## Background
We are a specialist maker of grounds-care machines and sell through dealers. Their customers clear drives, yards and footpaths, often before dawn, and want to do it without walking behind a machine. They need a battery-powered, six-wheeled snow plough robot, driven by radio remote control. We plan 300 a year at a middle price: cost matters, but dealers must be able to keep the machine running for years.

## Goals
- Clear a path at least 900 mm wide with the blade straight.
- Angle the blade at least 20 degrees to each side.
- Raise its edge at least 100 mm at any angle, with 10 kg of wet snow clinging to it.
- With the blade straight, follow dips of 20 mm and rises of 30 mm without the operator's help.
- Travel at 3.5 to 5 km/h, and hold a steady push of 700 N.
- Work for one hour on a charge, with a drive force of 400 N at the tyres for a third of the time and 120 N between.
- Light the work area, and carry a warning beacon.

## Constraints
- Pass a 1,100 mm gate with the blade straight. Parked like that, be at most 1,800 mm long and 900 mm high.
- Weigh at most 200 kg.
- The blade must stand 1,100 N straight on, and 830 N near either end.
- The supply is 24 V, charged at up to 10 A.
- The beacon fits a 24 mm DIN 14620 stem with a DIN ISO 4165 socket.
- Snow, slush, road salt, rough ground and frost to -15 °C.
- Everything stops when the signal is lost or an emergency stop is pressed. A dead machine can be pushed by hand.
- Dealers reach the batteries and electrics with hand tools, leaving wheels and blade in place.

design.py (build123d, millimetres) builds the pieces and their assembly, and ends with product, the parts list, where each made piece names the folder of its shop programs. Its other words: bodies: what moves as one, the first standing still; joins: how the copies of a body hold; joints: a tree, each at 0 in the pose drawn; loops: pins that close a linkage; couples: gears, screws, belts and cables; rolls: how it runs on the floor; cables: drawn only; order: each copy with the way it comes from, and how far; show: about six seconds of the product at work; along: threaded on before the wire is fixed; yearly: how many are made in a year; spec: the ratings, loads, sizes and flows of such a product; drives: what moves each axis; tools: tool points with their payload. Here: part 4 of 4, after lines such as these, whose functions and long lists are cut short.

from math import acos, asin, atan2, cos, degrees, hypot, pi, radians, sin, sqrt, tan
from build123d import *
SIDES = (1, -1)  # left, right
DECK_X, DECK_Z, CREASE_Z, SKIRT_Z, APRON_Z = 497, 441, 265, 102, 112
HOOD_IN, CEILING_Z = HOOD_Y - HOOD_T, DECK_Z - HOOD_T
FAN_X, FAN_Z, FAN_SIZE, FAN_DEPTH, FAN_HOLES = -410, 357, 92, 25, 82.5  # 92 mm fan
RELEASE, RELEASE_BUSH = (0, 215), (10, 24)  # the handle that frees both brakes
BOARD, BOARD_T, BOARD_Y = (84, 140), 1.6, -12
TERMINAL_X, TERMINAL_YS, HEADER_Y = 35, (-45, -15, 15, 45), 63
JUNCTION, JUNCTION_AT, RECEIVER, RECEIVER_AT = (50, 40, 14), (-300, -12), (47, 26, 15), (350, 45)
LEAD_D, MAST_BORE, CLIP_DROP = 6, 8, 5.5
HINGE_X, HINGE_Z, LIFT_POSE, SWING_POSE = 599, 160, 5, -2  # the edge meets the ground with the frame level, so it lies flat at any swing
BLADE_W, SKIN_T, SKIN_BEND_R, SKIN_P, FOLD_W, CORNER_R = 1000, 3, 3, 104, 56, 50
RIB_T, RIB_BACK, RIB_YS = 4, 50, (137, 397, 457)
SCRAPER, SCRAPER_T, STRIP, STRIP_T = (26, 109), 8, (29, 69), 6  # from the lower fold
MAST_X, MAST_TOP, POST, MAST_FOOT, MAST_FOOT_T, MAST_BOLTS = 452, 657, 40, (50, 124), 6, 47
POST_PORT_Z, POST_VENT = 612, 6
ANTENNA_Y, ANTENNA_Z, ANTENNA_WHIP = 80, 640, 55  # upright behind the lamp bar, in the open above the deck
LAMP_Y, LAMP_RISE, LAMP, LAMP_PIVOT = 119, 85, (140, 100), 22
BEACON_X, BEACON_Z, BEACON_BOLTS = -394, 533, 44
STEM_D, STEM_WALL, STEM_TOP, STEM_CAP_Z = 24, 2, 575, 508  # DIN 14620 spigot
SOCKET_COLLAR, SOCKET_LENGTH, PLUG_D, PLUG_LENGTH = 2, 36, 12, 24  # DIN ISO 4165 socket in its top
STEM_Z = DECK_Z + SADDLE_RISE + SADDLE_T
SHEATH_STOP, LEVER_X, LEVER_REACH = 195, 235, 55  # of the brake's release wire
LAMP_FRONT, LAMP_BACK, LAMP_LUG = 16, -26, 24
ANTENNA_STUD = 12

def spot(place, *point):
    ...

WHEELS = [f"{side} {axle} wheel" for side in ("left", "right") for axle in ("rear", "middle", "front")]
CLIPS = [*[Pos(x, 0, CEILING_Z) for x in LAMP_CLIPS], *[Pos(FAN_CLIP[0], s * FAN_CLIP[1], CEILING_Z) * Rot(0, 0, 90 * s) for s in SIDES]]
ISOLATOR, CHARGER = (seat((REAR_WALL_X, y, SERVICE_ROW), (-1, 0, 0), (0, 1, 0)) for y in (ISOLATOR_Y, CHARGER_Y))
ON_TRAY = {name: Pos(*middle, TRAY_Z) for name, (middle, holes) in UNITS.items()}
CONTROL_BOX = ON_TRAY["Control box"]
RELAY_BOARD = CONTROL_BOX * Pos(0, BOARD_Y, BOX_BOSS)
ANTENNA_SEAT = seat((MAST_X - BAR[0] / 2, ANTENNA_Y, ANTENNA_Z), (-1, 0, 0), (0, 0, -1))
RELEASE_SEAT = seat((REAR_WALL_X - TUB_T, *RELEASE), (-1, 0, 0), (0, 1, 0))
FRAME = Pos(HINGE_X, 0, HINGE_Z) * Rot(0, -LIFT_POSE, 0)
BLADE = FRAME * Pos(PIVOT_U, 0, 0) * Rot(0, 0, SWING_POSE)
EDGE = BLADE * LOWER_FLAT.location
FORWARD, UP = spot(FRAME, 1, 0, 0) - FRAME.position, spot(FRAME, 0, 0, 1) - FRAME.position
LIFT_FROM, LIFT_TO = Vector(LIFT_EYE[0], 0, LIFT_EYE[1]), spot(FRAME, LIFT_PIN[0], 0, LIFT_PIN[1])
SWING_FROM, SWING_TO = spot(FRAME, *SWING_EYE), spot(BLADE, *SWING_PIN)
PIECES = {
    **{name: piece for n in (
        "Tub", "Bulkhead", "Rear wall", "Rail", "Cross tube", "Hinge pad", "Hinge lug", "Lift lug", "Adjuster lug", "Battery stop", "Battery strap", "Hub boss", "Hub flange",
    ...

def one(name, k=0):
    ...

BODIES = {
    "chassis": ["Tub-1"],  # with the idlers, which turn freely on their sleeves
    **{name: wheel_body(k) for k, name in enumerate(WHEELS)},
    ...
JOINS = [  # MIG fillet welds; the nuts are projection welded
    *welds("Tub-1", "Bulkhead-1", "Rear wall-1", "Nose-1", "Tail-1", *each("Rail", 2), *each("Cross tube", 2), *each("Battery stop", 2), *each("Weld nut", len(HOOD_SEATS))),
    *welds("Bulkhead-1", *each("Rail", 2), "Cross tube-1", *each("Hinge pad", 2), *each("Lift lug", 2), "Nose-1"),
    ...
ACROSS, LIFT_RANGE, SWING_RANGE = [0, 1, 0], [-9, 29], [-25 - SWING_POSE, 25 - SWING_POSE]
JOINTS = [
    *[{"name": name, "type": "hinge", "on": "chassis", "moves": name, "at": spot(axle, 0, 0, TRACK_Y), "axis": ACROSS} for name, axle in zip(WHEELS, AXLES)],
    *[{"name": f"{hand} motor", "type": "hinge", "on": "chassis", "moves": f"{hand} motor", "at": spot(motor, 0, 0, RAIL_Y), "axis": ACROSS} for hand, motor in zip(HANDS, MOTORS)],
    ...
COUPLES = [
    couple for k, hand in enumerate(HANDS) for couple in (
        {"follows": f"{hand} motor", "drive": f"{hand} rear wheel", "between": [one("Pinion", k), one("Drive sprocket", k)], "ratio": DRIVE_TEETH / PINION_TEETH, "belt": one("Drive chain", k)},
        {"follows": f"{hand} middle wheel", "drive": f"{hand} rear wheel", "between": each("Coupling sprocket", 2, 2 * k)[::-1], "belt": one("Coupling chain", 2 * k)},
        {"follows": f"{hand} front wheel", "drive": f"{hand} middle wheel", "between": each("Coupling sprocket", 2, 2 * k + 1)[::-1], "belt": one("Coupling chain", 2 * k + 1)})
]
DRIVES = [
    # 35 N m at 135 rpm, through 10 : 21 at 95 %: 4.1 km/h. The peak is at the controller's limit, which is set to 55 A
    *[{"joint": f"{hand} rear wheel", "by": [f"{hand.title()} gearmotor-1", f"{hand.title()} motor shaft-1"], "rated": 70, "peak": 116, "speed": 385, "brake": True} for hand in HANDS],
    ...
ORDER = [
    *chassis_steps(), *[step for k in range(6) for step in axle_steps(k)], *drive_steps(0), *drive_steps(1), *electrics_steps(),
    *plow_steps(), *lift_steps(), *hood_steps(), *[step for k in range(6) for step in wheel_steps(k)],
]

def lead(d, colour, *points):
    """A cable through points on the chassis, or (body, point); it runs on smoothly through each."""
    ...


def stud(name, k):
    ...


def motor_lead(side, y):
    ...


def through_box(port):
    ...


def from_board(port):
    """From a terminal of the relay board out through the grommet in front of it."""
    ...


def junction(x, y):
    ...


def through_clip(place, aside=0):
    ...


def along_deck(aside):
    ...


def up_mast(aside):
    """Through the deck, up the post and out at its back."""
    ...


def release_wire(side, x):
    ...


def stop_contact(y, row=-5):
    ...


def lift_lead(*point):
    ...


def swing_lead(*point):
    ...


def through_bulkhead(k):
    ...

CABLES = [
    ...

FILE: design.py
    lead(3, "black", stud("Controller", 5), (-400, 88, 372), (-455, 88, 366), (-482, 75, 320), (-476, 64, 260), (-458, 58, 205), spot(CHARGER, 4, 0, -28)),
    # stop circuit
    lead(3, "red", stud("Contactor", 0), (-415, -112, 396), (-360, -165, 384), (-330, -177, 368), stud("Fuse block", 4)),
    lead(3, "red", stud("Fuse block", 5), (-325, -128, 372), (-370, -52, 372), (-425, -39, 360), *stop_contact(6)),
    lead(3, "blue", spot(ON_TRAY["Contactor"], 22, -14, 20), (-386, -88, 348), (-390, -58, 356), (-425, -51, 358), *stop_contact(-6)),
    lead(3, "black", spot(ON_TRAY["Contactor"], 22, 14, 20), (-375, -55, 342), (-348, 0, 340), (-350, 55, 346), stud("Controller", 5)),
    lead(LEAD_D, "blue", *from_board(7), (-305, 92, 366), (-345, 20, 386), (-410, -38, 378), *stop_contact(0, 5)),
    # relay board and radio
    lead(3, "red", stud("Contactor", 1), (-385, -112, 394), (-330, -165, 390), (-303, -177, 370), stud("Fuse block", 2)),
    lead(LEAD_D, "black", *from_board(4), (-280, 19, 351)),
    lead(3, "red", (-280, 19, 351), (-295, 0, 353), (-300, -60, 362), (-296, -130, 372), stud("Fuse block", 3)),
    lead(3, "black", (-280, 19, 351), (-315, 36, 356), stud("Controller", 5)),
    lead(LEAD_D, "black", *from_board(5), (-300, 40, 340), (-330, -40, 332), (-360, -125, 334), (-392, -130, 340), spot(ON_TRAY["Hood socket"], 8, 13, 16)),
    lead(LEAD_D, "black", *from_board(6), (-310, 100, 345), spot(ON_TRAY["Converter"], 35, -15, 14)),
    lead(5, "black", spot(ON_TRAY["Converter"], 35, 15, 14), (-340, 140, 334), (-335, 60, 328), (-345, -100, 328), (-365, -152, 334), spot(ON_TRAY["Hood socket"], 21, 0, 16)),
    lead(3, "grey", spot(RELAY_BOARD, 4, HEADER_Y, BOARD_T), spot(CONTROL_BOX, 0, 36, 38), spot(CONTROL_BOX, -25, -12, 40), through_box(5)[0]),  # the receiver's three cores of the lead to the hood
    lead(LEAD_D, "grey", spot(RELAY_BOARD, -2, HEADER_Y, BOARD_T), spot(CONTROL_BOX, -18, 58, 28), *through_box(8), (-305, 128, 356), (-345, 82, 340), spot(ON_TRAY["Controller"], 44, 36, 12)),
    lead(3, "grey", junction(1, 0.9), *along_deck(3.5), (RECEIVER_AT[0] - 15, 12, 433), (RECEIVER_AT[0] - 8, RECEIVER_AT[1] - RECEIVER[1] / 2, CEILING_Z - 8)),
    lead(1.5, "black", (RECEIVER_AT[0] + RECEIVER[0] / 2, RECEIVER_AT[1], CEILING_Z - 10), (405, 32, 416), (MAST_X - 12, 8, 408), *up_mast(3.1), (MAST_X - 39, 16, POST_PORT_Z + 2),
         (MAST_X - 14, 40, POST_PORT_Z + 12), (MAST_X + 4, ANTENNA_Y - 14, ANTENNA_Z - 2), *[spot(ANTENNA_SEAT, 0, 0, -ANTENNA_STUD - more) for more in (8, 0)]),

    # brakes, and the Bowden cables that free them by hand
    lead(LEAD_D, "black", *from_board(2), (-100, 90, 342), (-62, 125, 322), motor_lead(1, 0)),
    lead(LEAD_D, "black", *from_board(3), (-100, 100, 345), (-45, 20, 330), (-42, -100, 322), motor_lead(-1, 0)),
    *[lead(5, "grey", *[spot(RELEASE_SEAT, s * 2.5, 0, -RELEASE_BUSH[1] - more) for more in (0, 15)], (-380, s * 30, 235), release_wire(s, 20), release_wire(s, SHEATH_STOP)) for s in SIDES],
    *[lead(1.5, "grey", release_wire(s, SHEATH_STOP + 5), release_wire(s, LEVER_X)) for s in SIDES],
    # actuators
    lead(LEAD_D, "black", *from_board(0), (-60, 10, 345), (100, -25, 325), (350, -35, 310), (430, -35, 288), *through_bulkhead(0), (535, -38, 276), (572, -40, 256), (600, -38, 282),
         lift_lead(42, 40, 75), lift_lead(34, 36, 40), lift_lead(30, 21, 30)),
    lead(LEAD_D, "black", *from_board(1), (-60, 35, 352), (100, -35, 335), (340, -55, 315), (420, -38, 260), *through_bulkhead(1), (530, -60, 248), (522, -130, 240), (514, -205, 222),
         (516, -234, 175), (542, -228, 127), (595, -238, 128), ("push frame", spot(FRAME, 44, -234, -20)), swing_lead(2, 32, -8), swing_lead(36, 36, 12), swing_lead(56, 34, 36), swing_lead(45, 21, 50)),
    # fans, beacon and lamps: the loop from the plug lies between the baffles, and lets the hood rise clear before it is unplugged
    lead(8, "black", *[spot(ON_TRAY["Hood socket"], 0, 0, z) for z in (44, 54)], (-385, -160, 408), (-300, -165, 414), (-180, -165, 414), (-138, -105, 414), (-185, -45, 420),
         (-250, -22, 431), junction(1, -0.5)),
    *[lead(3, "black", junction(-0.5, s), (-320, s * 70, 433), *through_clip(clip), (FAN_X + 32, s * 262, 430), (FAN_X + 25, s * 292, 418),
           (FAN_X + 25, s * (HOOD_IN - FAN_DEPTH / 2), FAN_Z + FAN_SIZE / 2)) for s, clip in zip(SIDES, CLIPS[-2:])],
    lead(LEAD_D, "black", junction(-1, 0.6), (-345, 0, 420), (-362, 0, 400), (-386, 0, 402), *[(BEACON_X, 0, z) for z in (DECK_Z - 18, DECK_Z - 8, STEM_Z + 8, STEM_TOP - SOCKET_LENGTH)]),
    lead(LEAD_D, "black", junction(1, 0.5), *along_deck(-2), (370, -2, 422), (415, -1, 404), (MAST_X - 10, -1, 409), *up_mast(-0.9), (MAST_X - 48, -2, POST_PORT_Z + 16),
         (MAST_X - 50, -14, MAST_TOP + 6), (MAST_X - 48, -65, MAST_TOP + 44), (MAST_X + LAMP_BACK, -LAMP_Y + 10, MAST_TOP + 56)),
    lead(LEAD_D, "black", (MAST_X + LAMP_BACK, -LAMP_Y, MAST_TOP + 68), (MAST_X - 46, -75, MAST_TOP + 64), (MAST_X - 44, 0, MAST_TOP + 50),
         (MAST_X - 44, 75, MAST_TOP + 52), (MAST_X + LAMP_BACK, LAMP_Y, MAST_TOP + 60)),
]

product = {
    "name": "Six-wheel remote-controlled snow plow robot",
    "yearly": 300,
    "pieces": PIECES,
    "bodies": BODIES,
    "joins": JOINS,
    "joints": JOINTS,
    "loops": [{"between": ["lift rod", "push frame"], "at": LIFT_TO, "axis": ACROSS}, {"between": ["swing rod", "blade"], "at": SWING_TO, "axis": UP}],
    "couples": COUPLES,
    "drives": DRIVES,
    "tools": [{"on": "Scraper-1", "at": spot(EDGE, SCRAPER[1], 0, 0), "payload_kg": 10}],  # wet snow that clings to the raised blade
    "rolls": {"along": [1, 0, 0], "wheels": [[name, one("Tyre", k)] for k, name in enumerate(WHEELS)]},
    "cables": CABLES,
    "order": ORDER,
    "show": [
        {"light": True, "seconds": 0.3},
        {"move": {"lift": -LIFT_POSE, "swing": -SWING_POSE}, "seconds": 0.6},
        {"move": {"roll": 700}, "seconds": 1.4},
        {"move": {"lift": 27}, "seconds": 1},
        {"move": {"roll": 350, "swing": 26}, "seconds": 1.4},
        {"move": {"lift": -LIFT_POSE, "swing": -20}, "seconds": 1.2},
        {"move": {"roll": 600}, "seconds": 1.2},
    ],
    "spec": {
        "grams": 184000,
        "volts": 24,
        "run_hours": 1,  # clearing a drive, 400 N for a third of the time and 120 N between: 21 A in all, the blocks' one-hour rate; a steady push at rated torque lasts a quarter of that
        "loads": [  # the pushes at which the tyres slip: straight on, and slewing round a corner of the blade
            {"on": "Blade skin-1", "newtons": newtons, "way": [-1, 0, 0], "at": spot(BLADE, SKIN_P, y, -FOLD_W)} for newtons, y in ((1100, 0), (830, RIB_YS[2]))],
    },
}
